Hand-over after the visit: electric training vehicle for automated driving

The customer makes teaching equipment and sells it through dealers to technical colleges. They want a seatless, drive-by-wire vehicle that steers like a small car, with a sensor cab on top. Students fit and calibrate the sensors, then run path-following exercises. Volume is 200 a year.

**Use**
- Top speed just under 8 km/h.
- Carries 55 kg of the students' own equipment on the deck, and climbs 10 degrees with it.
- Holds on that slope without power, but can be pushed when dead.
- Turns round in a lane 4.5 m wide.
- All four wheels stay down with 40 mm under one front wheel. Ground clearance at least 100 mm.
- One two-hour class per charge.
- Dry weather, wet ground: wheel spray must not reach the electronics.
- A stop button within reach at the rear.
- A fold-out keyboard desk that carries 30 N.

**Size**
- At most 1,400 mm long and 1,400 mm high with the desk shut. It goes through a 900 mm doorway with the wheels straight.
- At most 190 kg without the students' equipment.
- The tail has a hand grip good for a 700 N lift.

**Must fit**
- Dealers stock 3.50 x 10 wheels with 120/70-10 tyres: four M10 nuts on a 100 mm circle, 56 mm bore.
- Lidar, 108 mm across, three M4 screws on an 80 mm circle. It needs a clear horizontal view all round.
- Two satellite antennas, 158 mm across, 5/8-11 thread, at least 800 mm apart.
- Stereo camera that shifts 80 mm each way without tools.
- Radar, eight ultrasonic probes, 15.6 inch display, computer.

**Money**
Build cost should stay under EUR 14,000 with sensors. Tooling that serves only this product should stay under EUR 10,000. Dealers do the repairs with ordinary hand tools, so parts that wear should be ones they can buy.

---

## What the vehicle has to survive

My mass budget is 148 kg: 120 kg of chassis, 28 kg of cab and equipment. Adding up the pieces gives about 169 kg, an estimate still to be weighed. I size for the heavier figure: 169 + 55 = 224 kg laden.

| Case | Load |
|---|---|
| Wheel, standing | 224 x 9.81 / 4 = 549 N |
| Wheel, hard bump | three times that, 1,650 N |
| Side force at the tread | 0.7 x 549, rounded up to 400 N |
| 10 degree slope | 224 x 9.81 x sin 10° x 0.21 m = 80 N m at the axle |
| Somebody leaning on a cab tube | 200 N |

## Four layout choices

| Question | Chosen | Rejected, and why |
|---|---|---|
| Drive | One motor, transaxle with differential | Two gearless hub motors: each must hold 45 N m, and drives and parking brakes double |
| Front axle | Rigid beam that rolls on a central pin | A beam fixed to its arms: 40 mm under one wheel asks for 3.6 degrees of tilt, which it cannot give. Independent arms add pivots that 8 km/h does not need |
| Steering gear | Rack and servo on the axle | Servo on the frame with a drag link: the axle rises about 29 mm in bump, and the link would steer the wheels |
| Cab | Welded square steel tube | Bolted slot profile: eight sloped corners would each need an angle bracket |

The battery lies across the middle in a well, low between the axles. Electronics sit in a closed tray above it, and the students' deck is on top.

## Climbing and holding 10 degrees

The motor gives 3.2 N m at 3,000 rpm. Through 30:1 that is 90 N m rated after losses, 140 peak, and 100 rpm: 7.9 km/h on 420 mm tyres. Rolling resistance at 2 % adds 9 N m to the slope's 80, so the rated margin is almost nil. Starting on the slope uses the peak.

A spring-applied brake on the motor holds 4 x 30 = 120 N m without current. A latching hand lever frees it for pushing, and its switch inhibits the drive until the lever is home.

## Four wheels on uneven ground

The front beam rolls 4 degrees each way, or 645 x tan 4° = 45 mm between the wheels. Its 30 mm pin runs in two composite bushes 16 mm long. The coil-overs press on the beam itself, so in a hard bump the arm's pivots carry only about 1,060 N vertically. That loads the rear bush with 1,060 x 175 / 58 = 3,200 N, or 6.7 MPa.

Both axles swing 210 mm from their pivots, on arms of the frame's 38.1 x 2.5 mm tube. All four coil-overs are the same: 12 N/mm, 195 mm between eyes.

## Steering at a standstill

Scrubbing a braked tyre takes about 34 N m per kingpin. Each tie rod works on a lever of 85 mm, so that is 800 N at the rack, or 17 N m at the 21 mm pinion radius. At full lock the inner arm's lever shrinks to 65 mm and the need rises to about 18 N m. The servo and its 50:1 reducer give 36 N m rated and 72 peak.

The rack is cut into 20 mm round bar, so its teeth are only 12 mm wide at the pitch line. The pinion sees 1,714 / (12 x 2 x 0.33) = 216 MPa rated and twice that at peak, hence hardened 42CrMo4. It has its own 6005 bearings, so the reducer's shaft carries torque alone.

The rack moves 39 mm each way. Splayed arms turn the inner wheel 30 degrees and the outer 24.

## Kingpins, stub axles and hubs

The upper yoke takes (1,650 x 77.5 + 400 x 141) / 132 = 1,396 N. At 36 mm from the upper bush this bends the 15 mm kingpin to 152 MPa. C45 yields above 300 MPa, so with a hardened journal it carries this. The lower yoke takes 400 N more through the pin's M10 tail, which is to be tested.

The stub axle's 20 mm journal sees 1,650 x 25.5 + 400 x 210 = 126 N m, or 161 MPa. The bearing's shoulder there is drawn as a sharp corner, which raises the stress locally: it needs a radius just under 1 mm, and a fatigue sum before release. The wheel's middle lies 1.5 mm from the middle of its two 6204 bearings, so they share the vertical load.

## Deck, desk and sensor cab

The equipment plate is 4.76 mm aluminium on two slotted rails 370 mm apart. With 550 N spread over it, it sees 14 MPa at mid-span and sags about 1.2 mm. The rails' slots take M5 nuts anywhere except at the three screws that hold each rail.

The lidar's bracket lifts its window 8 mm above the antennas' domes. The antennas stand 880 mm apart, fore and aft. The camera slides on a slotted rail and is clamped by one wing screw.

A load of 30 N at the desk's edge pulls each of its two stays with about 67 N.

## Making 200 a year without dies

The tooling limit rules out own castings and pressings. Pieces are cut from stock; castings come only inside bought units.

| Pieces | Material | Process | What it asks of the shape |
|---|---|---|---|
| Frame, arms, front axle | S235 tube, plate and bar | saw, laser, mill, turn, weld, powder coat | square cuts, flat lugs; roll and kingpin bores finished after welding |
| Tray, battery well | S235 sheet | laser, fold, weld | open channels with flat end plates |
| Decks, covers, doors | 5052 aluminium | laser, fold, powder coat | straight bends, clinch nuts for threads |
| Cab tubes | S235 tube, 15.9 x 1.5 mm | saw, weld | one section throughout |
| Knuckles; steering housing | 7075; 6061 | mill, anodise | bores reached from outside |
| Steering arms | S355 | laser, ream | flat |
| Hubs, stub axles, kingpins | C45 | turn, harden the kingpins, grind | round, with drilled patterns |
| Rack; pinion, roll pin | C45; 42CrMo4 | turn or cut teeth, harden, grind | plain journals |
| Rack guides | phosphor bronze | turn, broach | sleeve with a collar |
| Brake discs | stainless 420 | laser, harden, grind | flat |
| Deck and camera rails | 6063 profile | saw, drill, anodise | constant section |

**Bought:** transaxle, motors, battery, drives, converters, coil-overs, wheels, calipers, bearings, tie rods, bellows and sensors.

## Leads that cross moving axles

Most power leads run in the tray. Those to the axles leave through membrane grommets, with slack bows. Stop button, power button and isolator sit at the deck's right edge. Their leads pass a steel conduit into a folded switch box, out of the wheel arch. A second stop button sits in the display panel, 227 mm right of the middle. Its lead rises from the control board through a grommet in the rear deck and is tied to the right rear post. Brake hoses hang in free bows from clips under the tray. The leads of lidar, antennas, camera and display are tied to the cab's tubes.

Each stop button has two contacts, in series with the other button's, so either button breaks the feed and the return of the contactor's coil. The parking brake then closes.

## Building and reaching it again

1. Weld and coat frame, axle, arms and cab.
2. Fill the tray with its electronics.
3. Build both axles and hang them; fit coil-overs.
4. Slide in the battery; fit decks, wire the tray and shut its hatch; fit covers, rails and panels, then the wheels.
5. Bolt on the cab, fit sensors and desk, wire them and calibrate.

The main fuse and brake fluid lie behind the side doors. The battery slides out to the right after one cover and two wing screws. The tray opens by a hatch under the deck panels and the equipment plate, while the cab stays on.

## Check against the brief

| Target | Verdict |
|---|---|
| 1,400 long, 1,400 high, 900 doorway | met: 1,258, 1,260, and 781 wide over the hub caps |
| 190 kg | to be tested: 169 kg by the pieces, above my 148 kg budget |
| Just under 8 km/h | met: 7.9 |
| 55 kg on the deck | met: 14 MPa in the plate with the load spread, twice that with all of it along the middle; 5052-H32 yields at about 190 |
| 10 degrees laden | to be tested: about 89 N m needed, 90 rated; if the motor overheats on a long climb, it must be a stronger one |
| Hold without power, push when dead | met: 120 N m against 80; hand lever |
| 4.5 m lane | met: the front corner sweeps about 1.9 m radius, so 3.8 m across |
| 40 mm under one wheel | met: 45 mm |
| 100 mm clearance | met: 120 mm, under the brake discs |
| Two hours per charge | to be tested: 960 Wh at about 280 W gives some 3 h |
| Spray | to be tested: the tray is closed, but the doors have vent slots into the battery bays, and computer, switch and fuse block stand on the open deck beside wheels without mudguards. If water reaches them, slots need baffles and wheels need guards |
| Stop at the rear | met with two buttons. The deck's is 220 mm ahead of the tail and serves only the right rear corner; from straight behind, the tail panel is in the way. The one in the display panel above the desk serves there: its head is 312 - 252 = 60 mm ahead of the tail, and about 200 mm in from the edge of the open desk |
| Desk, 30 N | to be tested, with its hinges and stays; the stays must be rated for at least 67 N each |
| Grip, 700 N | met: 700 x 300 / 4 over 474 mm³ = 111 MPa in the bar, which yields at 235 |
| Wheels, lidar and antenna mounts | met: four M10 on 100 mm with a 56 mm bore; three M4 on 80 mm; 5/8-11 |
| Lidar's horizontal view | met, by 8 mm |
| Antennas 800 apart | met: 880 |
| Camera 80 mm each way | met: 97 mm on the shorter side |
| Radar, probes, display, computer | met: all have mounts |
| Wearing parts that dealers can buy | missed for brake discs, kingpins, roll pin, rack, pinion and rack guides, which are our own; tyres, bearings, bushes and bellows are bought. So from the first delivery ours are stocked as spares that dealers can order, with rack, pinion and pressed-in guides as one assembled steering gear; that stock costs money |
| Repairs with ordinary hand tools | missed for pressed-in bushes and bearings, which need a press: knuckles, front hubs and arms must also be stocked with theirs fitted |
| Cost and tooling | not costed. Bought running gear, one coil-over for all corners and no dies serve them; parts, labour and welding jigs must be priced before release |

**Trade-offs I accept, and last a hazard that stays open**
- Lidar beams more than about 4 degrees below horizontal hit the antennas straight ahead and behind.
- At 224 kg with its weight central, raising the tail fully takes about 760 N, so some equipment should come off first.
- With lock, bump and roll all at their ends, the tyres pass the front skirt by an estimated 7 mm, to be checked on the first vehicle; if they touch, the skirt must be cut back.
- The steering has no brake; the servo must hold it. If it drops out on the move, the vehicle can veer into someone. So the control board must open the contactor and let the parking brake close as soon as the steering drive reports a fault, falls silent or misses the angle asked for. That function isn't in the model yet. No vehicle goes to a college without this cut-off; how far it still rolls has to be measured.

design.py (build123d, millimetres) builds the pieces and their assembly, and ends with product, the parts list, where each made piece names the folder of its shop programs. Its other words: bodies: what moves as one, the first standing still; joins: how the copies of a body hold; joints: a tree, each at 0 in the pose drawn; stops: copies that meet at the end of a range; loops: pins that close a linkage; couples: gears, screws, belts and cables; rolls: how it runs on the floor; springs: their two ends; cables: drawn only; order: each copy with the way it comes from, and how far; show: about six seconds of the product at work; along: threaded on before the wire is fixed; carries: the load of its use; yearly: how many are made in a year; spec: the ratings, loads, sizes and flows of such a product; drives: what moves each axis; tools: tool points with their payload. Part 1 of 6:

FILE: design.py
"""Autonomous driving training vehicle: a drive-by-wire Ackermann chassis with a sensor cab.

X points forward from the rear axle, Y to the left, Z up from the floor.
"""
import math

from build123d import *


X, Y, Z = Vector(1, 0, 0), Vector(0, 1, 0), Vector(0, 0, 1)
SIDES = (-1, 1)  # right, left
ENDS = (-1, 1)  # rear, front
STANDING = (Align.CENTER, Align.CENTER, Align.MIN)
CUT = Mode.SUBTRACT

# ---------------------------------------------------------------- stock
THIN, COVER, SHEET, HEAVY, PLATE, STRIP, THICK = 1.9, 2.28, 3.04, 3.42, 4.76, 6.35, 9.53  # stock gauges
BOX, BOX_WALL, BOX_R = 38.1, 2.5, 3  # square tube of frame and axles
TUBE, TUBE_WALL, TUBE_R = 15.875, 1.5, 1.5  # square tube of the cab
PITCH = {3: 0.5, 4: 0.7, 5: 0.8, 6: 1, 8: 1.25, 10: 1.5, 12: 1.75, 16: 2}  # ISO metric coarse threads
CLEAR = {3: 3.4, 4: 4.5, 5: 5.5, 6: 6.6, 8: 9, 10: 11}  # clearance holes
CLINCH = {3: (4.2, 6.3, 1.5), 4: (5.4, 7.9, 2), 5: (6.4, 8.7, 2)}  # self-clinching nuts: hole, body and its height
CLINCH_SHANK = 1.4
LEAD_IN = 0.5  # chamfer on bores and shaft ends

# ---------------------------------------------------------------- wheels
WHEELBASE, TRACK = 660, 645
MID_X = WHEELBASE / 2
TYRE_D, TYRE_W, SHOULDER_R, TYRE_WALL = 420, 120, 170, 8  # 120/70-10
TREAD_BLOCKS, GROOVE_W, GROOVE_DEPTH = 20, 3, 3
AXLE_Z, WHEEL_Y = TYRE_D / 2, TRACK / 2
BEAD_R, BEAD_HALF, RIM_R, RIM_HALF, RIM_WELL_R, RIM_WALL = 127, 44.5, 139, 52, 118, 4  # 3.50 x 10 rim
SPOKE_PAIRS, SPOKE_SPREAD, SPOKE_W, RIM_PAD_D, RIM_PAD, RIM_BOSS_D = 4, 18, 6, 136, 12, 68
CAP_D, CAP_H = 58, 16
NUT_HOLE, NUT_SEAT_D, NUT_CONE = 12, 17, 60  # cone seats of the wheel nuts
WHEELS = [(x, s) for x in (0, WHEELBASE) for s in SIDES]
WHEEL_CLOCK = {0: 50, WHEELBASE: 85}  # where a pair of spokes points, degrees above straight ahead

# ---------------------------------------------------------------- hubs and brakes
HUB_Y, HUB_L, HUB_PILOT_D, HUB_BODY_D, HUB_FLANGE_D = 293, 54, 56, 82, 124
HUB_DISC_FACE, HUB_FLANGE_FROM, HUB_WHEEL_FACE = 8, 32, 44
STUD_CIRCLE, STUD_KNURL, STUD_L, DISC_CIRCLE, DISC_THREAD = 100, 11, 35, 68, 16  # wheel face: 4 x M10 on PCD 100
BEARING_BORE, BEARING_RACE, BEARING_D, BEARING_W = 20, 28.6, 47, 14  # 6204
BEARING_FROM, BEARING_GAP, HUB_LIP_D = 4, 20, 41
HUB_SEAT_D, STUB_JOURNAL_D = BEARING_D - 0.02, BEARING_BORE - 0.01  # N7 for the turning ring, g6 for the standing one
CIRCLIP_GROOVE_D, CIRCLIP_GROOVE_W, CIRCLIP_T = 49.5, 1.85, 1.75  # DIN 472, 47
SPACER_INNER, SPACER_OUTER = (20.3, 25), (42, 46.8)  # bore and outside
HUB_KEY_W, HUB_KEY_L, HUB_KEY_SEAT, HUB_KEYWAY = 6, 45, 3.5, 2.8  # DIN 6885
DISC_D, DISC_VENT_D, DISC_VENTS = 180, 6, 12
CALIPER_ANGLE, CALIPER_BOLT_R, CALIPER_BOLT_SPAN = 150, 72, 44
STUB_FLANGE_D, STUB_FLANGE, STUB_PILOT_D, STUB_PILOT, STUB_SHOULDER_D, STUB_END_Y = 69, 8, 30, 4, 27, 371
STUB_BOLTS = [(i * 22, j * 14) for i in ENDS for j in SIDES]

# ---------------------------------------------------------------- frame
DECK_Z, SEAM_Z, SKIRT_Z = 484, 450, 437
FRAME_TOP = DECK_Z - COVER
FRAME_Z, FRAME_UNDER = FRAME_TOP - BOX / 2, FRAME_TOP - BOX
RAIL_Y, RAIL_FROM, RAIL_TO = 131, -243, 895
CROSS_XS = (RAIL_FROM + BOX / 2, MID_X, RAIL_TO - BOX / 2)
CAB_BOLT_XS, CAB_BOLT_Y = (MID_X - 495, MID_X, MID_X + 495), 220
SPRING_RIGGER_XS, OUTRIGGER_TIP = (83, 526), 232
OUTRIGGER_XS = sorted(CAB_BOLT_XS + SPRING_RIGGER_XS)
OUTRIGGER_ROOT = RAIL_Y + BOX / 2
NUT_PLATE_FROM, NUT_PLATE_TO, NUT_PLATE_W = 174, 228, 20
TRAY_FROM, TRAY_TO, TRAY_HALF, TRAY_Z = -240, 660, 144, 345
TRAY_FLOOR = TRAY_Z + THIN
WELL_HALF, WELL_Z, WELL_MOUTH, WELL_MOUTH_Z = 74, 157, 108, 342
NOSE_BOX_FROM, NOSE_BOX_TO, NOSE_BOX_HALF, NOSE_BOX_Z = 790, 890, 120, 318
GROMMET_HOLE, GROMMET_BORE, GROMMET_D, GROMMET_LIP = 40, 32, 47, 2.5
FLOOR_PORTS = [(205, -85), (462, 0)]
HOSE_D, HOSE_CLIP_W, HOSE_CLIP_HOLE, HOSE_CLIP_DROP = 5, 10, 6.5, 12  # brake hoses, and the clips that hold them under the tray
HOSE_CLIP_Y, BRAKE_PIPE_D = 120, 4.75  # the steel pipe joins the rear calipers
HOSE_CLIPS = [(450, s * HOSE_CLIP_Y) for s in SIDES] + [(x, -HOSE_CLIP_Y) for x in (150, -60)]  # one for each front hose, two for the rear one
HOSE_CLIP_WING = (7, 0.8, 0.5)  # a wing's length, thickness and barb
BAY_PORTS, BAY_PORT_Z = [(MID_X + s * 42, s * TRAY_HALF) for s in SIDES], 390  # from the tray to the bays over the battery
END_PORT_Y, PORT_Z = 0, 402
CONDUIT_X, CONDUIT_FROM, CONDUIT_TO, CONDUIT_D, CONDUIT_WALL, CONDUIT_HOLE = -17, 108, 216, 25.4, 1.5, 25.5  # through each rail
CONDUIT_BUSH_BORE, CONDUIT_BUSH_D, CONDUIT_BUSH_L, CONDUIT_BUSH_LIP = 19, 27, 8, 2
GRIP_AT, GRIP_D, GRIP_WALL, GRIP_LUG_R, GRIP_LAP = (-290, 466), 22.225, 1.5, 15, 40  # the bar behind the tail's slot
RATING_PLATE, RATING_PLATE_AT = (50, 34, 0.5), (827, 352)

# ---------------------------------------------------------------- deck and covers
DECK_HALF, FRONT_HALF, WAIST_FROM, WAIST_TO = 275, 238, 407, 442
DECK_REAR, SKIRT_END, SKIRT_DROP = -250, 253.5, [(-210, 407), (-180, 428), (-143, SKIRT_Z)]
WELL_Y = DECK_HALF - COVER - PLATE
NOSE_X, NOSE_R, NOSE_OUTLINE = 930, 22, [(233, 446), (192, 408), (130, 387)]
TAIL_X, TAIL_HALF, TAIL_Z, TAIL_SLOT_X, TAIL_SLOT = -312, 205, 400, -262, (250, 36)
LAMP_OUTLINE, LAMP_H, LAMP_RIM = [(126, 409), (148, 411), (217, 441), (223, 451), (126, 451)], 4, 3.5
LAMP_EYE, LAMP_EYE_D, LAMP_LENS_END = (207, 444), 10, 198
LAMP_STUDS, LAMP_STUD_L, LAMP_LEAD = [(138, 430), (190, 440)], 8, (162, 435)
CHARGE_Y, CHARGE_Z = 70, 418  # in the tail
TAIL_LAMP, TAIL_LAMP_Y, TAIL_LAMP_Z, TAIL_LAMP_SPAN, TAIL_STUD_L = (80, 26, 10), 150, 428, 56, 10
DOOR_HALF, DOOR_TOP, DOOR_KNEE, DOOR_FOOT, DOOR_FOOT_HALF = 75, 465, 252, 173, 35
DOOR_SLOT, DOOR_SLOT_X, DOOR_SLOT_Z = (52, 7), 25, 405
DOOR_STUD_Z, DOOR_DROP, DOOR_STUD_NECK, DOOR_STUD_HEAD = 200, 8, 2.5, 4.5  # the door's foot hangs in a keyhole
COVER_SCREW_X, COVER_SCREW_ZS, COVER_TOP = 64, (177, 441), SEAM_Z - 0.5
BAY_WINDOW = (92, 70)  # behind each door, to battery plug, fuses and brake fluid
WING_OUTLINE = [(16, 300), (28, 332), (56, 372), (60, 388), (49, SKIRT_Z), (49, COVER_TOP)]  # along the wing, height; its foot is cut back to stay 10 from the tyre at lock and bump
WING_WINDOW, WAIST_FLANGE = [(12, 334), (17, 334), (38, 380), (33, 392), (26, 392)], (4, 49)
STOP_AT, POWER_AT, ISOLATOR_AT, AERIAL_AT = (-92, -247), (-32, -242), (32, -240), (44, 250)
ISOLATOR_NECK, ISOLATOR_BARREL, ISOLATOR_BLOCK = 6.5, 30, (40, 40, 30)
SWITCH_BOX_XS, SWITCH_BOX_YS, SWITCH_BOX_TOP = (-145, 63), (-269, -213), 481
SWITCH_BOX_EAR, SWITCH_BOX_SCREW_Y, SWITCH_BOX_THREAD = 14, 225, 4
AERIAL_BASE, AERIAL_D, AERIAL_H, AERIAL_THREAD = (16, 8), 9, 75, 10
DECK_PORT, DECK_PORT_D = (385, 88), 26  # through hatch and equipment plate
STOP_PORT = (-165, 50)  # through the rear deck, over the control board, for the desk's stop button
HATCH_FROM, HATCH_TO, HATCH_HALF, HATCH_RIM, HATCH_EDGE = -125, 683, 166, 28, 8  # over the tray, under the panels
HATCH_SCREW_XS, GASKET_W, GASKET_T = (-110, 20, 150, 280, 410, 560, 670), 10, 3
HATCH_Z = DECK_Z + CLINCH[4][2]  # it rests on its nuts, which leave the gasket two thirds of its thickness
SLOT_RAIL_W, SLOT_RAIL_H, SLOT_W, SLOT_LIP, SLOT_ROOM, SLOT_DEPTH = 30, 16, 6.2, 3, 12, 9.5  # slot 6 profile
DECK_RAIL_Y, DECK_RAIL_L = 185, 940
DECK_RAIL_SCREW_XS = OUTRIGGER_XS[1:4]
PANEL_L, PANEL_W, PANEL_OFFSET, PANEL_GRID, PANEL_SCREW_PITCH = 280, 414, 317, 50, 84
PANEL_Z = DECK_Z + SLOT_RAIL_H
SHELF_L, SHELF_W, SHELF_PORT, SHELF_PORT_D = 490, 392, (143, -133), 56
SHELF_Z = PANEL_Z + SHEET
SHELF_TOP = SHELF_Z + PLATE
PACKING_L, PACKING_SCREW_X = 2 * PANEL_OFFSET - PANEL_L - 4, 20  # strips between deck rails and equipment plate
PANEL_SCREWS = [(MID_X + e * (PANEL_OFFSET + k * PANEL_SCREW_PITCH), s * DECK_RAIL_Y) for s in SIDES for e in ENDS for k in (0, 1)]
SHELF_SCREWS = [(MID_X + e * x, s * DECK_RAIL_Y) for s in SIDES for e in ENDS for x in (PACKING_SCREW_X, PANEL_OFFSET - PANEL_SCREW_PITCH)]
PANEL_WASHER = (5.3, 15, 1)  # ISO 7093

# ---------------------------------------------------------------- suspension
ARM_Z, ARM_L, ARM_NOSE = 165, 210, 20
REAR_PIVOT, FRONT_PIVOT = Vector(ARM_L, 0, ARM_Z), Vector(WHEELBASE - ARM_L, 0, ARM_Z)
SPRING_Y, FRONT_SPRING_Y, FRONT_ARM_Y, REAR_ARM_TAIL = 185, 182, 110, -95
ARM_TOP = ARM_Z + BOX / 2
PIVOTS = [REAR_PIVOT + s * SPRING_Y * Y for s in SIDES] + [FRONT_PIVOT + s * FRONT_ARM_Y * Y for s in SIDES]
EYE_HOLE, EYE_PLAY, EYE_L, BUSH_D, BUSH_SLEEVE_D, BUSH_L = 25, 0.1, 46, 20, 14, 50
LUG_R, LUG_FOOT, FORK_PLAY = 16, 120, 0.3  # lugs and ears are welded on a gauge so much longer than what they take, and left bare inside
EAR_R, EAR_H, HANGER_REACH = 15, 21, 50
BALL_D, BALL_W, DAMPER_EYE_D, DAMPER_EYE_W = 19.05, 14, 28, 9  # spherical eyes of dampers and tie rods
DAMPER_L, DAMPER_IN, DAMPER_OUT, DAMPER_D, DAMPER_SEAT = 195, 36, 20, 30, 27  # between eyes; stroke each way
SPRING_D, SPRING_WIRE, SPRING_TURNS, REAR_LEAN = 54, 6, 10, 28
SADDLE_L, SADDLE_T, SADDLE_BOLT_X, CRUSH_HOLE, WELD_CHAMFER = 92, 10, 34, 17, 1

# ---------------------------------------------------------------- roll pivot of the front axle
ROLL, ROLL_FLOAT = 4, 0.3  # degrees each way, which lift one wheel 45 over the other; end float
ROLL_BLOCK, ROLL_HOUSING_L = 44.45, 70
ROLL_BUSH_BORE, ROLL_BUSH_D, ROLL_BUSH_L, ROLL_FLANGE_D, ROLL_FLANGE, ROLL_BUSH_PRESS = 30, 34, 16, 42, 2, 0.04
ROLL_JOURNAL_D, ROLL_SEAT, ROLL_SEAT_PLAY, ROLL_COLLAR = ROLL_BUSH_BORE - 0.04, 25, 0.03, 5  # the journal is f7
ROLL_WASHER, ROLL_TAIL = (17, 40, 6), 29  # DIN 7349; the thread at each end of the pin
ROLL_STOP_H, ROLL_STOP_THROAT, ROLL_STOP_REACH = 32, 32, 76

# ---------------------------------------------------------------- front axle and steering
KINGPIN_Y, KINGPIN_D, KINGPIN_PLAY, KINGPIN_HEAD_D, KINGPIN_HEAD_H = 245, 15, 0.03, 22, 10
KNUCKLE_L, KNUCKLE_W, KNUCKLE_NECK, KNUCKLE_NECK_Z, KNUCKLE_BORE = 76.2, 44.45, 38, 178, 21
KNUCKLE_FLOAT, KING_BUSH_L, KING_BUSH_PRESS, THRUST_D, THRUST_H = 0.8, 25, 0.04, 28, 9  # thrust bearing 51102
KING_BUSH_BORE, THRUST_CAP_D, KING_SEAL = 15.04, 30, 1  # the bushes are sold E7; pressing closes them by 0.03 and leaves 0.04 on the pin
KINGPIN_THREAD, KINGPIN_TAIL, KINGPIN_TAIL_HOLE = 10, 24, 10.2
NIPPLE_THREAD, NIPPLE_L, NIPPLE_TAPPED = 6, 5.5, 8  # DIN 71412 A
ARM_SCREWS, KNUCKLE_THREAD = [(e * 26, -8) for e in ENDS], 20
FIT_BOLT_D, FIT_BOLT_SHANK, FIT_BOLT_L = 9, 15.5, 30  # DIN 609 M8: their shanks carry the steering arm's torque, in holes reamed H7
FIT_SEAT, FIT_THREAD = 7.5, 22  # how deep the knuckle is reamed and tapped for them
RELIEF_L, RELIEF_W, RELIEF_H = 10, 17, 32  # the knuckle's inner corners are cut back to pass the bellows at full lock
RACK_X, RACK_Z = 725, 240
BALL_REACH, BALL_SPLAY, BALL_SPACER = 92, 30, 3  # the splay turns the inner wheel 30, the outer 24 degrees
KNUCKLE_FOOT, KNUCKLE_TOP = ARM_Z - BOX / 2 + KNUCKLE_FLOAT, RACK_Z + BALL_W / 2 + BALL_SPACER
FACE_Y = KINGPIN_Y + KNUCKLE_W / 2  # the face that takes caliper plate and stub axle
YOKE_Z = KNUCKLE_TOP + THICK + THRUST_H
BEAM_HALF = SPRING_Y + BOX / 2
CHEEK_Y, APRON_FROM, APRON_TO, CHEEK_TOP, CHEEK_NOTCH = 87, 690, 822, 290, 58
GUSSET_X, GUSSET_TIP, GUSSET_FROM, GUSSET_TO = 797, 180, 182, 226
GUARD_HALF_TOP, GUARD_HALF, GUARD_TOP, GUARD_KNEE, GUARD_CHIN, GUARD_TAIL = 90, 105, (852, 293), (844, 226), 827, 802
GUARD_SCREWS = [(812, s * 55) for s in SIDES]
MODULE, PINION_TEETH, BACKLASH, PINION_W, PINION_BORE = 2, 21, 0.15, 25, 16
PINION_KEY_W, PINION_KEY_L, PINION_KEY_SEAT, PINION_KEYWAY = 5, 36, 3, 2.3  # DIN 6885
PINION_BEARING = (25, 32, 47, 12)  # 6005: bore, inner ring, outside, width
PINION_JOURNAL_D, PINION_SEAT_D = PINION_BEARING[0] + 0.01, PINION_BEARING[2] + 0.02  # k6 and H7
PINION_SHOULDER_D, PINION_SHOULDER, PINION_SHIM = 30, 0.5, (39.5, 46.6)
PINION_L = PINION_W + 2 * (PINION_SHOULDER + PINION_BEARING[3])
RACK_D, RACK_HALF, RACK_GAPS, RACK_THREAD, RACK_TRAVEL = 20, 149, 17, 20, 39
PINION_R, RACK_PITCH_Z = MODULE * PINION_TEETH / 2, RACK_D / 2 - MODULE
PINION_UP = RACK_PITCH_Z + PINION_R
PINION_AT = Vector(RACK_X, 0, RACK_Z + PINION_UP)
HOUSING_W, HOUSING_HALF, HOUSING_BELOW, HOUSING_ABOVE, HOUSING_HEAD, HOUSING_SHOULDER = 57.15, 80, 26, 62, 66, 22
HOUSING_SCREWS, HOUSING_THREAD = [(e * 20, s * 60) for e in ENDS for s in SIDES], 14
SERVO_D, SERVO_SPIGOT, SERVO_CIRCLE, SERVO_FLANGE, SERVO_THREAD = 60, 50, 70, 8, 10  # 60 mm servo flange
SERVO_SPIGOT_H, SERVO_SHAFT_END = 3.5, 44.5
REDUCER_L, SERVO_L, STEERING_RATIO = 72, 125, 50
APRON_TOP = RACK_Z - HOUSING_BELOW
GUIDE_SEAT, GUIDE_PRESS, GUIDE_IN, GUIDE_D, GUIDE_PLAY = 25, 0.06, 22, 34, 0.1  # pressing takes up half of the play
GUIDE_END = RACK_HALF - RACK_TRAVEL
GUIDE_VENT_W, GUIDE_VENT = 4, 1  # a groove along the top of each guide's bore lets air pass from one bellows to the other
JOINT_D, JOINT_L, TIE_ROD_D, ROD_END_H = 28, 26, 10, 43
INNER_BALL_Y = RACK_HALF + 15
BELLOWS_FROM, BELLOWS_TO, BELLOWS_FOLDS, BELLOWS_D = 96, 217, 10, 52
BELLOWS_WALL, BELLOWS_NECK = 1.5, 10
BELLOWS_FOLD, BELLOWS_END_FOLD = 8, 5
ANGLE_SENSOR_D, ANGLE_SENSOR_SPAN = 30, 40

# ---------------------------------------------------------------- transaxle and drive motor
MOTOR_AT, MOTOR_D, MOTOR_L, MOTOR_CIRCLE, MOTOR_FLANGE = (120, 30), 105, 145, 124, 8  # from the axle's centre
FIRST_STAGE, FINAL_STAGE = (1.25, 15, 75), (2, 13, 78)  # module, pinion, wheel: 30 to 1
CASE_W, CASE_WALL, AXLE_TUBE_D, HALF_SHAFT_D, DIFFERENTIAL_Y = 84, 5, 45, 25, 10
MOTOR_SOCKET, MOTOR_SOCKET_FROM, MOTOR_SOCKET_ENTRY = (16, 28, 36), 14, 10  # for the phases, on the side toward the arms' pivots: height, width, length; from the motor's tail; its cable's height
PARKING_BRAKE_D, PARKING_BRAKE_L, ENCODER_D, ENCODER_L = 87, 36, 56, 22
RELEASE_BACK, RELEASE_W, RELEASE_L, RELEASE_SWING = 24, 14, 110, 10  # the brake's hand release: its pivot behind the motor, width, length, degrees

# ---------------------------------------------------------------- cab
CAB_HALF_L, CAB_HALF_W, KNEE_Z, ROOF_Z, SLOPE = 577, 272, 759, 1062, 30
FOOT_TOP, FOOT_W = DECK_Z + SHEET, 64
TUBE_Y = CAB_HALF_W - TUBE / 2
SLOPE_L = (ROOF_Z - KNEE_Z) / math.cos(math.radians(SLOPE))
ROOF_HALF_L = CAB_HALF_L - SLOPE_L * math.sin(math.radians(SLOPE))
CAB_REAR, CAB_FRONT = MID_X - CAB_HALF_L, MID_X + CAB_HALF_L
POST_OFFSET, LOW_RAIL_Z, SILL_Z, ROOF_CROSS = 221, 643, 547, 393
PEDESTAL_H, LEG_TOP, LIDAR_PLATE = 58, 25, 150
LIDAR_BRACKET_L, LIDAR_BRACKET_W, LIDAR_BRACKET_H, LIDAR_FOOT = 126, 140, 54, 26
LIDAR_FEET, LIDAR_CIRCLE = [(e * 42, s * 52) for e in ENDS for s in SIDES], 80
LIDAR_D, LIDAR_BASE, LIDAR_WINDOW, LIDAR_CAP, LIDAR_RIBS = 108, 20, 50, 13, 36
LIDAR_SEAT = ROOF_Z + PEDESTAL_H + SHEET
LIDAR_Z = LIDAR_SEAT + LIDAR_BRACKET_H
MAST_H, MAST_FOOT, MAST_REACH, MAST_GUSSET = 60, (36, 56), 47, (20, 28)
MAST_TOP = ROOF_Z + SHEET + MAST_H
ANTENNA_D, ANTENNA_H, ANTENNA_NECK, ANTENNA_DOME, ANTENNA_SOCKET_Y = 158, 48, 32, 10, 48
ANTENNA_THREAD, ANTENNA_PITCH = 15.875, 25.4 / 11  # 5/8-11 UNC survey mount
PROBE_D, PROBE_BARREL, PROBE_L, PROBE_FACE, PROBE_NUT_D = 32, 24, 38, 17, 31
PROBE_Z, PROBE_END_Y, PROBE_SIDE_X, PROBE_TAB = 523, 230, 193, (40, 57)
FRONT_PLATE_TOP, RADAR, RADAR_Z, RADAR_EARS, RADAR_PORT, RADAR_PORT_D = 680, (22, 122, 91), 603, [(-68, 27), (-68, -27), (76, 0)], (149, 603), 22
CAMERA_RAIL_X, CAMERA_RAIL_L, CAMERA_LUG_Y = 883, 420, 170
CAMERA_FOOT_Z = KNEE_Z + SLOT_RAIL_H
CAMERA_X, CAMERA_TOP, CAMERA_BRACKET_W, CAMERA_BRACKET_L, CAMERA_CLAMP_Y = 898, 902, 74, 55, -62
CAMERA, CAMERA_LENS_Y, CAMERA_SCREW_Y, CAMERA_SCREW_Z = (36, 190, 87), 64, 27, 800
CAMERA_PIN_Y, CAMERA_PIN, CAMERA_PIN_HOLE = 20, (6, 8), 5.97  # a pin that runs in the slot keeps the slide from turning
RADAR_GROMMET_BORE, RADAR_GROMMET_D = 17, 26
CAMERA_SCREWS = [(-CAMERA[0] / 2, s * 15) for s in SIDES]
DISPLAY, DISPLAY_UP, DISPLAY_WINDOW = (232, 396, 12), 189, (196, 348)
DISPLAY_SCREWS = [(DISPLAY_UP + i * 107, s * 186) for i in ENDS for s in SIDES]
BUTTON_UP, BUTTON_YS, BUTTON_D = 44, (-165, -55, 55, 165), 22
DESK_STOP = (BUTTON_UP, -227)  # the second stop button, which is reached from straight behind
TAIL_PANEL_FROM, TAIL_PANEL_TO = 500, 546
FLAP_Z, FLAP_H, FLAP_HALF, FLAP_DEPTH = 548, 196, 262, 26
HINGE_Y, HINGE_L, HINGE_BARREL, HINGE_LEAF, HINGE_PITCH = 140, 40, 11, 5, 25
FLAP_X = CAB_REAR - THIN - 0.5
HINGE_AT = Vector(CAB_REAR - THIN - HINGE_BARREL / 2, 0, FLAP_Z - HINGE_BARREL / 2)
STAY_X, STAY_Y, STAY_TOP, STAY_FOOT, STAY_D, STAY_EYE_W = -262, 218, 728, 590, 11, 12
STAY_PIN_HOLE, STAY_PIN_THREAD, FLAP_LUG_FOOT = 4.2, 10, 72
TIE_W, TIE_T, TIE_REACH, TIE_LOOP = 3.6, 1, 11, 3.6  # cable ties
STAY_BRACKET_FROM, STAY_BRACKET_TO, STAY_BRACKET_X = 630, 738, -238

# ---------------------------------------------------------------- electrics: middle, then length, width, height
BATTERY, BATTERY_FOOT, BATTERY_PLAY = (104, 450, 178), (90, 30, 3), 1  # it slides in from the right
BATTERY_SCREWS, BATTERY_PIN, BATTERY_PIN_D = [(e * 30, -243) for e in ENDS], (25, 20), 10  # through its foot; the pin at its far end lies off centre
BATTERY_GUIDE_H, BATTERY_STOP_H = 15, 40
BAY_UNIT, BAY_UNIT_Y, BAY_UNIT_Z, BAY_UNIT_SPAN = (50, 30), 230, 400, 30  # fuse holder and fluid reservoir, each on a wall of its bay
FUSE_H, RESERVOIR_D, RESERVOIR_BRACKET = 28, 40, 10
TRAY_UNITS = {
    "Traction drive": ((40, -20), (150, 90, 50)),
    "Steering drive": ((560, -55), (120, 80, 36)),
    "Brake actuator": ((560, 65), (120, 70, 72)),
    "Converter 24 V": ((405, 70), (74, 70, 32)),
    "Converter 12 V": ((260, 70), (74, 70, 32)),
    "Bus block": ((260, 0), (70, 44, 30)),
    "Contactor": ((40, 80), (56, 46, 60)),
    "Radio receiver": ((-150, -85), (44, 30, 16)),
}
UNIT_EAR = 7
BOARD_AT, BOARD, BOARD_HOLES, BOARD_LIFT = (-130, 50), (120, 90, 1.6), [(e * 55, s * 40) for e in ENDS for s in SIDES], 10
BOARD_CORNER = 3
BOARD_PLUGS = {
    **{name: (x, -36) for name, x in {"right tail lamp": -43, "left tail lamp": -33, "radio": -21, "stop": -6, "power button": 7, "parking brake": 19, "drives": 37}.items()},
    **{name: (x, 36) for name, x in {"right head lamp": -43, "left head lamp": -33, "computer": -19, "converters": -4, "supply": 13, "contactor": 36}.items()},
    "desk stop": (-35, 0),  # right under its port in the deck
}
SHELF_UNITS = {
    "Probe controller": ((138, -17), (60, 76, 24)),
    "Network switch": ((202, 134), (174, 112, 17)),
    "Navigation unit": ((452, 22), (115, 74, 47)),
    "Computer": ((502, 146), (106, 94, 85)),
    "Fuse block": ((395, 165), (70, 44, 26)),
}
SHELF_UNIT_SCREWS = {
    "Probe controller": [(22, -28), (22, 28)],
    "Network switch": [(-35, -20), (65, -20)],
    "Navigation unit": [(-42, 0), (42, 0)],
    "Computer": [(-42, -32), (-8, 12)],
    "Fuse block": [(-22, -8), (22, -8)],
}
MODEM, MODEM_X = (40, 46, 22), -11


# ================================================================ helpers
def place(at, z=Z, x=None):
    """A place whose own Z axis points along z, and its X axis along x."""
    return Plane(origin=at, z_dir=z, x_dir=x or (Y if abs(z.X) > 0.9 else X)).location


def copies(piece, places):
    return [spot * piece for spot in places]


def polar(r, degrees):
    return r * math.cos(math.radians(degrees)), r * math.sin(math.radians(degrees))


def circle_of(d, count=4, first=45):
    return [polar(d / 2, first + k * 360 / count) for k in range(count)]


def mirrored(half):
    """An outline that is symmetric about its second axis, from its positive half."""
    return half + [(-u, v) for u, v in reversed(half)]


def round_bar(d, low, high, mode=Mode.ADD):
    with Locations((0, 0, low)):
        Cylinder(d / 2, high - low, align=STANDING, mode=mode)


def block(xs, ys, zs, mode=Mode.ADD):
    with Locations((min(xs), min(ys), min(zs))):
        Box(*(abs(b - a) for a, b in (xs, ys, zs)), align=Align.MIN, mode=mode)


def holes(d, points):
    """Round holes in the sketch."""
    with Locations(*points):
        Circle(d / 2, mode=CUT)


def drilled(d, points, along, depth):
    """Holes that enter the part at the points."""
    with Locations(*[place(p, along) for p in points]):
        round_bar(d, 0, depth, CUT)


def tapped(d, points, along, depth):
    """Blind threads, drilled two pitches deeper."""
    drilled(d, points, along, depth)
    drilled(round(d - PITCH[d] + 0.01, 1), points, along, depth + 2 * PITCH[d])


def outline(plane, points, radius=0):
    with BuildSketch(plane) as sketch:
        Polygon(*points, align=None)
        if radius:
            fillet(sketch.vertices(), radius)
    return sketch.sketch


def half_section(points):
    """Radius and height of a round piece, to be revolved about Z."""
    return outline(Plane.XZ, points)


def folded(plane, corners, t, radius=None):
    """The section of a folded sheet: one face runs through the corners, the metal lies to its left."""
    radius, points = radius or t, [Vector(*c) for c in corners]
    ways = [(b - a).normalized() for a, b in zip(points, points[1:])]
    lefts = [Z.cross(way) for way in ways]
    shifts = [lefts[0], *[(a + b) / (1 + a.dot(b)) for a, b in zip(lefts, lefts[1:])], lefts[-1]]
    others = [p + shift * t for p, shift in zip(points, shifts)]
    with BuildSketch(plane) as section:
        Polygon(*points, *reversed(others), align=None)
        for p, q, before, after in zip(points[1:], others[1:], ways, ways[1:]):
            inner, outer = (q, p) if before.cross(after).Z > 0 else (p, q)
            fillet(section.vertices().sort_by_distance(inner)[0], radius)
            fillet(section.vertices().sort_by_distance(outer)[0], radius + t)
    return section.sketch


def square_tube(size, wall, r, length, start=0, end=0):
    """A sawn tube along Z from 0; start and end are its mitres."""
    with BuildPart() as tube:
        with BuildSketch(Plane.XY.offset(-size)):
            RectangleRounded(size, size, r)
            Rectangle(size - 2 * wall, size - 2 * wall, mode=CUT)
        extrude(amount=length + 2 * size)
        for z, mitre, keep in ((0, start, Keep.TOP), (length, end, Keep.BOTTOM)):
            split(bisect_by=Plane((0, 0, z), z_dir=Z.rotate(Axis.Y, -mitre)), keep=keep)
    return tube.part


def frame_tube(length):
    return square_tube(BOX, BOX_WALL, BOX_R, length)


def cab_tube(length, start=0, end=0):
    return square_tube(TUBE, TUBE_WALL, TUBE_R, length, start, end)


def sleeve(bore, d, low, high, edge=0):
    with BuildPart() as ring:
        round_bar(d, low, high)
        round_bar(bore, low, high, CUT)
        if edge:
            chamfer(ring.edges().filter_by(GeomType.CIRCLE), edge)
    return ring.part


def hexagon(flats, low, high, mode=Mode.ADD):
    with BuildSketch(Plane.XY.offset(low)) as section:
        RegularPolygon(flats / 2, 6, major_radius=False)
    extrude(section.sketch, amount=high - low, mode=mode)


def link(plane, circles):
    """The outline that wraps circles (x, y, radius), given anticlockwise."""
    spans = []
    for (x0, y0, r0), (x1, y1, r1) in zip(circles, circles[1:] + circles[:1]):
        out = math.degrees(math.atan2(y1 - y0, x1 - x0) - math.acos((r0 - r1) / math.hypot(x1 - x0, y1 - y0)))
        spans += [Vector(x0, y0) + Vector(polar(r0, out)), Vector(x1, y1) + Vector(polar(r1, out))]
    with BuildSketch(plane) as sketch:
        Polygon(*spans, align=None)
        for x, y, r in circles:
            with Locations((x, y)):
                Circle(r)
    return sketch.sketch


# ================================================================ standard parts
def cap_screw(d, length):
    head, key = {3: (5.5, 2.5), 4: (7, 3), 5: (8.5, 4), 6: (10, 5), 8: (13, 6), 10: (16, 8)}[d]  # ISO 4762
    with BuildPart() as screw:
        revolve(half_section([(0, -length), (d / 2 - 0.4, -length), (d / 2, 0.4 - length), (d / 2, 0), (head / 2, 0), (head / 2, 0.9 * d), (head / 2 - 0.1 * d, d), (0, d)]), Axis.Z)
        hexagon(key, 0.45 * d, d, CUT)
    return screw.part


def button_screw(d, length):
    head, key = {3: (5.7, 2), 4: (7.6, 2.5), 5: (9.5, 3), 6: (10.5, 4), 8: (14, 5), 10: (17.5, 6)}[d]  # ISO 7380
    high = 0.55 * d
    with BuildPart() as screw:
        with BuildSketch(Plane.XZ):
            with BuildLine():
                Polyline((0.66 * key, high), (0, high), (0, -length), (d / 2, -length), (d / 2, 0), (head / 2, 0), (head / 2, 0.15 * high))
                RadiusArc((head / 2, 0.15 * high), (0.66 * key, high), -0.7 * head)
            make_face()
        revolve(axis=Axis.Z)
        hexagon(key, 0.35 * high, high, CUT)
    return screw.part


def countersunk_screw(d, length):
    with BuildPart() as screw:  # ISO 10642
        revolve(half_section([(0, -length), (d / 2, -length), (d / 2, -0.62 * d), (1.12 * d, 0), (0, 0)]), Axis.Z)
        hexagon(0.625 * d, -0.45 * d, 0, CUT)
    return screw.part


def hex_bolt(length):
    with BuildPart() as bolt:  # ISO 4017, M10
        hexagon(16, 0, 6.4)
        revolve(half_section([(0, -length), (4.4, -length), (5, 0.6 - length), (5, 0), (0, 0)]), Axis.Z)
    return bolt.part


def fit_bolt():
    r = FIT_BOLT_D / 2
    with BuildPart() as bolt:  # DIN 609, M8
        hexagon(13, 0, 5.3)
        revolve(half_section([(0, -FIT_BOLT_L), (3.5, -FIT_BOLT_L), (4, 0.5 - FIT_BOLT_L), (4, -FIT_BOLT_SHANK), (r, 0.5 - FIT_BOLT_SHANK), (r, 0), (0, 0)]), Axis.Z)
    return bolt.part


def dowel_pin(d, length):
    with BuildPart() as pin:  # ISO 2338
        round_bar(d, 0, length)
        chamfer(pin.edges().filter_by(GeomType.CIRCLE), 0.1 * d)
    return pin.part


def lock_nut(d):
    flats, body, high = {3: (5.5, 2.4, 4), 4: (7, 3.2, 5), 6: (10, 5.2, 7), 10: (16, 8.4, 11.4), 16: (24, 14.8, 19.6)}[d]  # ISO 10511
    with BuildPart() as nut:
        hexagon(flats, 0, body)
        with Locations((0, 0, body)):
            Cone(0.47 * flats, 0.4 * flats, high - body, align=STANDING)
        round_bar(d, 0, high, CUT)
    return nut.part


def plain_nut(d, flats, high):
    with BuildPart() as nut:
        hexagon(flats, 0, high)
        round_bar(d, 0, high, CUT)
    return nut.part


def clinch_nut(d):
    """Its body stands on the sheet, its knurled shank is pressed into it."""
    hole, body, high = CLINCH[d]
    with BuildPart() as nut:
        round_bar(body, 0, high)
        round_bar(hole + 0.04, -CLINCH_SHANK, 0)
        round_bar(d, -CLINCH_SHANK, high, CUT)
    return nut.part


def make_wheel_stud():
    with BuildPart() as stud:
        round_bar(16, 0, 5)
        round_bar(STUD_KNURL, -11, 0)  # its knurl, 0.3 larger, is drawn at the size of the hole
        round_bar(10, -STUD_L, 0)
    return stud.part


def make_wheel_nut():
    """A closed nut M10 whose cone centres the rim; its origin is the mouth of the rim's seat."""
    cone = 4
    with BuildPart() as nut:
        round_bar(16, 0, 20)
        fillet(nut.edges().sort_by(Axis.Z)[-1], 7)
        hexagon(NUT_SEAT_D, 0.5, 10)
        revolve(half_section([(0, -cone), (NUT_SEAT_D / 2 - cone * math.tan(math.radians(NUT_CONE / 2)), -cone), (NUT_SEAT_D / 2, 0), (0, 0)]), Axis.Z)
        round_bar(10, -cone, 14, CUT)
    return nut.part


def make_grease_nipple():
    with BuildPart() as nipple:
        round_bar(NIPPLE_THREAD, -NIPPLE_L, 0)
        hexagon(7, 0, 3)
        revolve(half_section([(0, 3), (2.4, 3), (2.4, 6), (3.25, 7.5), (3.25, 8.3), (2, 10.5), (0, 10.5)]), Axis.Z)
    return nipple.part


def bearing_inner_ring(bore, race, d, width):
    return sleeve(bore, race, 0, width)


def bearing_outer_ring(bore, race, d, width):
    with BuildPart() as ring:
        add(sleeve(d - 7, d, 0, width))
        add(sleeve(race + 0.1, d - 7, 0.3, width - 0.3))  # balls and seals
    return ring.part


def make_eye_ball():
    """The ball of a spherical eye; its bore runs along Y. Its bolt draws the fork onto its flats with 25 N m."""
    with BuildPart() as ball:
        Sphere(BALL_D / 2)
        Box(BALL_D + 1, BALL_W, BALL_D + 1, mode=Mode.INTERSECT)
        Cylinder(5, BALL_W, rotation=(90, 0, 0), mode=CUT)
    return ball.part


def parallel_key(width, length):
    with BuildPart() as key:  # DIN 6885 A
        with BuildSketch():
            SlotOverall(length, width)
        extrude(amount=width)
    return key.part


def make_slot_nut():
    with BuildPart() as nut:
        extrude(outline(Plane.YZ, mirrored([(3.5, -5), (5.3, -3.2), (5.3, 0), (2.95, 0), (2.95, 0.9)])), amount=7, both=True)
        round_bar(5, -5, 1, CUT)
    return nut.part


def make_wing_screw():
    with BuildPart() as screw:
        Cone(5.5, 4.5, 6.5, align=STANDING)
        for s in SIDES:
            extrude(link(Plane.XZ, [(s * 2.5, 3.5, 2), (s * 8.7, 8.7, 4.3)]), amount=1.4, both=True)
        round_bar(5, -10, 0)
    return screw.part


def make_standoff():
    with BuildPart() as standoff:
        hexagon(5.5, 0, BOARD_LIFT)
        round_bar(3, -6, 0)
        round_bar(3, BOARD_LIFT - 7, BOARD_LIFT, CUT)
    return standoff.part


def grommet(hole, bore, d, sheet):
    lip, neck = d / 2, hole / 2
    with BuildPart() as ring:
        revolve(half_section([(bore / 2, -GROMMET_LIP), (lip, -GROMMET_LIP), (lip, 0), (neck, 0), (neck, sheet), (lip, sheet), (lip, sheet + GROMMET_LIP), (bore / 2, sheet + GROMMET_LIP)]), Axis.Z)
    return ring.part


def make_grommet():
    return grommet(GROMMET_HOLE, GROMMET_BORE, GROMMET_D, THIN)  # the membrane that seals and grips each cable is left open


def make_hose_clip():
    """It is pushed into the tray from below, where two wings spring out behind the sheet, and holds a hose along X."""
    (length, thick, barb), stem, catch = HOSE_CLIP_WING, 1.5, THIN + 0.1
    reach = HOSE_CLIP_HOLE / 2 + barb
    across, low = (-HOSE_CLIP_W / 2, HOSE_CLIP_W / 2), -HOSE_CLIP_DROP - HOSE_CLIP_W / 2
    with BuildPart() as clip:
        revolve(half_section([(0, 0), (stem, 0), (stem, catch + length), (reach - thick, catch), (reach, catch), (stem, catch + length + 3), (0, catch + length + 3)]), Axis.Z)
        block((-stem, stem), across, (0, catch + length + 3), Mode.INTERSECT)  # leaves two wings
        round_bar(HOSE_CLIP_HOLE - 0.2, 0, THIN - 0.4)  # collar in the hole
        block(across, across, (low, 0))
        drilled(HOSE_D, [(across[0], 0, -HOSE_CLIP_DROP)], X, HOSE_CLIP_W)
        block(across, (-0.4 * HOSE_D, 0.4 * HOSE_D), (low, -HOSE_CLIP_DROP), CUT)  # its mouth
    return clip.part


def cable_tie(side):
    """Round a cab tube along Z and a cable that runs at +X of it, side off its middle."""
    corner = TUBE / 2 - TUBE_R
    circles = [(corner, corner, TUBE_R), (-corner, corner, TUBE_R), (-corner, -corner, TUBE_R), *([] if side else [(corner, -corner, TUBE_R)]), (TIE_REACH, side, TIE_LOOP)]
    with BuildPart() as tie:
        extrude(link(Plane.XY, [(x, y, r + TIE_T) for x, y, r in circles]), amount=TIE_W / 2, both=True)
        with Locations((TIE_REACH + TIE_LOOP + 1.5, side)):
            Box(4, 5, TIE_W + 2)  # its head
        extrude(link(Plane.XY, circles), amount=TIE_W, both=True, mode=CUT)
    return tie.part


# ================================================================ frame
RAIL_L, CROSS_L, OUTRIGGER_L = RAIL_TO - RAIL_FROM, 2 * RAIL_Y - BOX, OUTRIGGER_TIP - OUTRIGGER_ROOT
UNIT_SCREWS = [(x + e * (size[0] / 2 + UNIT_EAR), y) for (x, y), size in TRAY_UNITS.values() for e in ENDS]
OUTRIGGER_SCREWS = [(5, DECK_RAIL_Y), (6, CAB_BOLT_Y)]
BOARD_POSTS = [(BOARD_AT[0] + x, BOARD_AT[1] + y) for x, y in BOARD_HOLES]


def make_frame_rail():
    with BuildPart() as rail:
        add(frame_tube(RAIL_L))
        drilled(CONDUIT_HOLE, [(-BOX / 2, 0, CONDUIT_X - RAIL_FROM)], X, BOX)
    return rail.part


def make_conduit():
    """It leads cables from the tray to the deck's edge, above the wheel arch."""
    return sleeve(CONDUIT_D - 2 * CONDUIT_WALL, CONDUIT_D, 0, CONDUIT_TO - CONDUIT_FROM)


def make_conduit_bush():
    with BuildPart() as bush:
        add(sleeve(CONDUIT_BUSH_BORE, CONDUIT_D - 2 * CONDUIT_WALL + 0.04, -CONDUIT_BUSH_L, 0))  # its ribs are drawn as squeezed
        add(sleeve(CONDUIT_BUSH_BORE, CONDUIT_BUSH_D, 0, CONDUIT_BUSH_LIP))
    return bush.part


GRIP_HALF = OUTRIGGER_ROOT


def make_grip_bar():
    """The tail is lifted by it; the lugs close its ends."""
    return sleeve(GRIP_D - 2 * GRIP_WALL, GRIP_D, -GRIP_HALF, GRIP_HALF)


def make_grip_lug():
    reach, middle, half = RAIL_FROM + GRIP_LAP - GRIP_AT[0], FRAME_Z - GRIP_AT[1], BOX / 2 - 4
    with BuildPart() as lug:
        with BuildSketch(Plane.XZ):
            Circle(GRIP_LUG_R)
            Polygon(polar(GRIP_LUG_R, -93), (reach, middle - half), (reach, middle + half), polar(GRIP_LUG_R, 87), align=None)
        extrude(amount=PLATE / 2, both=True)
    return lug.part


def make_frame_cross():
    return frame_tube(CROSS_L)


def make_outrigger():
    with BuildPart() as outrigger:
        add(frame_tube(OUTRIGGER_L))
        for d, y in OUTRIGGER_SCREWS:
            drilled(CLEAR[d], [(BOX / 2, 0, y - OUTRIGGER_ROOT)], -X, BOX_WALL)
        drilled(SWITCH_BOX_THREAD, [(-BOX / 2, 0, SWITCH_BOX_SCREW_Y - OUTRIGGER_ROOT)], X, BOX_WALL)  # takes a screw of the switch box, or drains the tube
    return outrigger.part


def make_nut_plate():
    """It is welded inside an outrigger, whose wall is too thin for a thread."""
    with BuildPart() as plate:
        with BuildSketch():
            Rectangle(NUT_PLATE_W, NUT_PLATE_TO - NUT_PLATE_FROM, align=(Align.CENTER, Align.MIN))
            for d, y in OUTRIGGER_SCREWS:
                holes(d, [(0, y - NUT_PLATE_FROM)])
        extrude(amount=STRIP)
    return plate.part


def make_tray():
    high = FRAME_UNDER - TRAY_Z
    with BuildPart() as tray:
        extrude(folded(Plane.YZ.offset(TRAY_FROM), [(-TRAY_HALF, high), (-TRAY_HALF, 0), (TRAY_HALF, 0), (TRAY_HALF, high)], THIN), amount=TRAY_TO - TRAY_FROM)
        drilled(CLINCH[4][0], UNIT_SCREWS, Z, THIN)
        drilled(CLINCH[3][0], BOARD_POSTS, Z, THIN)
        drilled(GROMMET_HOLE, FLOOR_PORTS, Z, THIN)
        drilled(HOSE_CLIP_HOLE, HOSE_CLIPS, Z, THIN)
        for port, s in zip(BAY_PORTS, SIDES):
            drilled(GROMMET_HOLE, [(*port, BAY_PORT_Z - TRAY_Z)], -s * Y, THIN)
    return tray.part


def tray_end(front):
    with BuildPart() as end:
        with BuildSketch(Plane.YZ) as blank:
            Rectangle(2 * (TRAY_HALF - THIN), FRAME_UNDER - TRAY_FLOOR, align=(Align.CENTER, Align.MIN))
            chamfer(blank.vertices().group_by(Axis.Y)[0], THIN + 1)  # clears the tray's bends
            holes(GROMMET_HOLE, [(END_PORT_Y, PORT_Z - TRAY_FLOOR)])
            if front:  # no cross member lies over this end: it goes on between the rails up to the deck
                with Locations((0, FRAME_UNDER - TRAY_FLOOR)):
                    Rectangle(CROSS_L - 0.6, BOX, align=(Align.CENTER, Align.MIN))
        extrude(amount=THIN / 2, both=True)
    return end.part


def make_tray_rear():
    return tray_end(False)


def make_tray_front():
    return tray_end(True)


def make_well_half():
    """The battery well is two of these, welded along its floor."""
    high = FRAME_TOP - WELL_Z
    with BuildPart() as well:
        extrude(folded(Plane.XZ, [(-WELL_HALF, high), (-WELL_HALF, 0), (0, 0)], SHEET), amount=WELL_Y, both=True)
        block((-WELL_HALF, WELL_HALF), (-TRAY_HALF, TRAY_HALF), (TRAY_Z - WELL_Z, high), CUT)  # the tray lies across
        block((-WELL_HALF, WELL_HALF), (-OUTRIGGER_ROOT, OUTRIGGER_ROOT), (FRAME_UNDER - WELL_Z, high), CUT)  # and the rails above it
        drilled(CLINCH[5][0], [(BATTERY_SCREWS[0][0], s * BATTERY_SCREWS[0][1]) for s in SIDES], Z, SHEET)  # the one on the left is a drain
        drilled(CLEAR[4], [(-WELL_HALF, e * BAY_UNIT_SPAN / 2 - BAY_UNIT_Y, BAY_UNIT_Z - WELL_Z) for e in ENDS], X, SHEET)
    return well.part


def make_well_frame():
    with BuildPart() as frame:
        with BuildSketch(Plane.XZ):
            Rectangle(2 * WELL_HALF, FRAME_TOP - COVER - 0.3 - WELL_Z, align=(Align.CENTER, Align.MIN))  # it ends under the bend of the deck's skirt
            RectangleRounded(WELL_MOUTH, 2 * (WELL_MOUTH_Z - WELL_Z), 3, mode=CUT)
            with Locations((0, DOOR_SLOT_Z - WELL_Z)):
                RectangleRounded(*BAY_WINDOW, 8, mode=CUT)
            holes(5, [(e * COVER_SCREW_X, z - WELL_Z) for e in ENDS for z in COVER_SCREW_ZS])
        extrude(amount=PLATE / 2, both=True)
    return frame.part


BATTERY_WAY = BATTERY[0] + 2 * BATTERY_PLAY


def make_battery_guide():
    """A strip on edge along the well's floor; its origin is at the stop."""
    with BuildPart() as guide:
        extrude(outline(Plane.YZ, [(0, 0), (0, BATTERY_GUIDE_H), (30 - BATTERY[1] - BATTERY_FOOT[1], BATTERY_GUIDE_H), (-BATTERY[1] - BATTERY_FOOT[1], 4), (-BATTERY[1] - BATTERY_FOOT[1], 0)]), amount=SHEET / 2, both=True)
    return guide.part


def make_battery_stop():
    """The battery's pin goes into it and holds that end down."""
    with BuildPart() as stop:
        with BuildSketch(Plane.XZ) as blank:
            Rectangle(BATTERY_WAY + 2 * SHEET, BATTERY_STOP_H, align=(Align.CENTER, Align.MIN))
            fillet(blank.vertices().group_by(Axis.Y)[-1], 6)
            holes(BATTERY_PIN_D + 0.6, [BATTERY_PIN])
        extrude(amount=-PLATE)
    return stop.part


def make_nose_box():
    back = NOSE_BOX_FROM - NOSE_BOX_TO
    with BuildPart() as nose:
        extrude(folded(Plane.XY, [(back, -NOSE_BOX_HALF), (0, -NOSE_BOX_HALF), (0, NOSE_BOX_HALF), (back, NOSE_BOX_HALF)], COVER), amount=FRAME_UNDER - NOSE_BOX_Z)
    return nose.part


def make_pivot_lug():
    wall = MID_X - WELL_HALF - ARM_L
    with BuildPart() as lug:
        with BuildSketch(Plane.XZ):
            Circle(LUG_R)
            Polygon(polar(LUG_R, -70), (wall, 0), (wall, LUG_FOOT), polar(LUG_R, 150), align=None)
            holes(10.3, [(0, 0)])
        extrude(amount=PLATE / 2, both=True)
    return lug.part


def make_spring_ear():
    with BuildPart() as ear:
        with BuildSketch():
            Circle(EAR_R)
            Rectangle(EAR_H, 2 * EAR_R, align=(Align.MIN, Align.CENTER))
            holes(10.3, [(0, 0)])
        extrude(amount=HEAVY / 2, both=True)
    return ear.part

def make_hanger_ear():
    """Under an outrigger; it holds a rear damper's bolt below the skirt, where a spanner reaches it."""
    tip = HANGER_REACH + BOX / 2 - BOX_R
    with BuildPart() as ear:
        with BuildSketch(Plane.XZ):
            Circle(EAR_R)
            Polygon(polar(EAR_R, -68), (tip, EAR_H - 10), (tip, EAR_H), (10, EAR_H), polar(EAR_R, 118), align=None)
            holes(10.3, [(0, 0)])
        extrude(amount=HEAVY / 2, both=True)
    return ear.part


# ================================================================ deck and covers
FLAT_HALF, FRONT_FLAT_HALF = DECK_HALF - 2 * COVER - 0.5, FRONT_HALF - 2 * COVER - 0.5  # inside the skirts' bends
DECK_SCREWS = [(x, s * DECK_RAIL_Y) for x in (OUTRIGGER_XS[0], OUTRIGGER_XS[-1]) for s in SIDES]
DECK_RAIL_SCREWS = [(x, s * DECK_RAIL_Y) for s in SIDES for x in DECK_RAIL_SCREW_XS]
CAB_SCREWS = [(x, s * CAB_BOLT_Y) for s in SIDES for x in CAB_BOLT_XS]
HATCH_X, HATCH_L = (HATCH_FROM + HATCH_TO) / 2, HATCH_TO - HATCH_FROM
HATCH_OPENING = (HATCH_L - 2 * HATCH_RIM, CROSS_L)
HATCH_SCREWS = [(x, s * (HATCH_HALF - HATCH_EDGE)) for s in SIDES for x in HATCH_SCREW_XS] + [(HATCH_FROM + HATCH_EDGE, 0), (HATCH_TO - HATCH_EDGE, 0)]
WAIST_WAY = Vector(1, 1, 0).normalized()  # along the right wing


def deck_holes():
    with BuildSketch(Plane.XY.offset(DECK_Z)) as opening:
        with Locations((HATCH_X, 0)):
            RectangleRounded(*HATCH_OPENING, 8)
    extrude(opening.sketch, amount=-COVER, mode=CUT)
    drilled(CLINCH[4][0], [(x, y, DECK_Z) for x, y in HATCH_SCREWS], -Z, COVER)
    drilled(CLEAR[5], [(x, y, DECK_Z) for x, y in DECK_SCREWS + DECK_RAIL_SCREWS], -Z, COVER)
    drilled(CLEAR[6], [(x, y, DECK_Z) for x, y in CAB_SCREWS], -Z, COVER)


def make_rear_deck():
    low, skirt_to = SKIRT_DROP[0][1], WAIST_FROM - 2
    with BuildPart() as deck:
        extrude(folded(Plane.YZ.offset(DECK_REAR), [(DECK_HALF, low), (DECK_HALF, DECK_Z), (-DECK_HALF, DECK_Z), (-DECK_HALF, low)], COVER), amount=skirt_to - DECK_REAR)
        extrude(outline(Plane.XZ, SKIRT_DROP + [(SKIRT_END, SKIRT_Z), (SKIRT_END, SEAM_Z), (skirt_to, SEAM_Z), (skirt_to, low)]), amount=DECK_HALF, both=True, mode=CUT)
        waist = [(skirt_to, FLAT_HALF), (WAIST_TO, FLAT_HALF + skirt_to - WAIST_TO)]
        extrude(outline(Plane.XY.offset(FRAME_TOP), [(x, -y) for x, y in waist] + waist[::-1]), amount=COVER)
        for s in SIDES:  # a short flange carries the skirt on over each wing
            way = Vector(WAIST_WAY.X, -s * WAIST_WAY.Y, 0)
            across = Plane(Vector(WAIST_FROM, s * DECK_HALF, 0) + WAIST_FLANGE[0] * way, x_dir=s * Z.cross(way), z_dir=s * way)
            extrude(folded(across, [(0, SEAM_Z), (0, DECK_Z), (-3 * COVER, DECK_Z)], COVER), amount=WAIST_FLANGE[1] - WAIST_FLANGE[0], dir=way)
        extrude(folded(Plane.XZ, [(DECK_REAR, DECK_Z), (TAIL_X, DECK_Z), (TAIL_X, TAIL_Z)], COVER, NOSE_R), amount=TAIL_HALF, both=True)
        with BuildSketch(Plane.XY.offset(FRAME_TOP)):
            with Locations((TAIL_SLOT_X, 0)):
                SlotOverall(*TAIL_SLOT, rotation=90)  # hand grip
        extrude(amount=COVER, mode=CUT)
        deck_holes()
        for at, d in ((STOP_AT, 16.2), (POWER_AT, 19.2), (ISOLATOR_AT, 22.3), (AERIAL_AT, AERIAL_THREAD + 0.2), (STOP_PORT, GROMMET_HOLE)):
            drilled(d, [(*at, DECK_Z)], -Z, COVER)
        drilled(CLEAR[4], [(TAIL_X, s * TAIL_LAMP_Y + e * TAIL_LAMP_SPAN / 2, TAIL_LAMP_Z) for s in SIDES for e in ENDS], X, COVER)
        drilled(10, [(TAIL_X, s * TAIL_LAMP_Y, TAIL_LAMP_Z) for s in SIDES], X, COVER)
        drilled(20.2, [(TAIL_X, CHARGE_Y, CHARGE_Z)], X, COVER)
    return deck.part


def make_front_deck():
    start, crest, low = WAIST_TO + 1, NOSE_X - NOSE_R - COVER, NOSE_OUTLINE[-1][1]  # the seam between the decks is filled with sealant
    with BuildPart() as deck:
        extrude(folded(Plane.YZ.offset(start), [(FRONT_HALF, SEAM_Z), (FRONT_HALF, DECK_Z), (-FRONT_HALF, DECK_Z), (-FRONT_HALF, SEAM_Z)], COVER), amount=crest - 3 - start)
        for y in (FRONT_HALF, COVER - FRONT_HALF):  # the skirts run on and close the nose's ends
            with BuildSketch(Plane.XZ.offset(-y)) as ear:
                with Locations((crest - 3, SEAM_Z)):
                    Rectangle(NOSE_X - crest + 3, DECK_Z - 2 * COVER - 0.5 - SEAM_Z, align=Align.MIN)
                fillet(ear.vertices().group_by(Axis.X)[-1].sort_by(Axis.Y)[-1], NOSE_R - 3)
            extrude(amount=COVER)
        extrude(folded(Plane.XZ, [(NOSE_X, low), (NOSE_X, DECK_Z), (crest - 3, DECK_Z)], COVER, NOSE_R), amount=FRONT_FLAT_HALF, both=True)
        for s in SIDES:
            extrude(outline(Plane.YZ.offset(NOSE_X), [(s * y, z) for y, z in NOSE_OUTLINE + [(NOSE_OUTLINE[0][0], low)]]), amount=-COVER, mode=CUT)
        deck_holes()
        drilled(CLEAR[3], [(NOSE_X, s * y, z) for s in SIDES for y, z in LAMP_STUDS], -X, COVER)
        drilled(10, [(NOSE_X, s * LAMP_LEAD[0], LAMP_LEAD[1]) for s in SIDES], -X, COVER)
    return deck.part


def make_hatch():
    """It opens the tray for repairs while cab and decks stay on; fuses and brake fluid lie behind the side doors."""
    with BuildPart() as hatch:
        with BuildSketch():
            RectangleRounded(HATCH_L, 2 * HATCH_HALF, HATCH_EDGE)
            holes(CLEAR[4], [(x - HATCH_X, y) for x, y in HATCH_SCREWS])
            holes(GROMMET_HOLE, [(DECK_PORT[0] - HATCH_X, DECK_PORT[1])])
        extrude(amount=COVER)
    return hatch.part


def make_hatch_gasket():
    inside = [size + 4 for size in HATCH_OPENING]
    with BuildPart() as gasket:
        with BuildSketch():
            RectangleRounded(*[size + 2 * GASKET_W for size in inside], 10 + GASKET_W)
            RectangleRounded(*inside, 10, mode=CUT)
        extrude(amount=-GASKET_T)
    return gasket.part
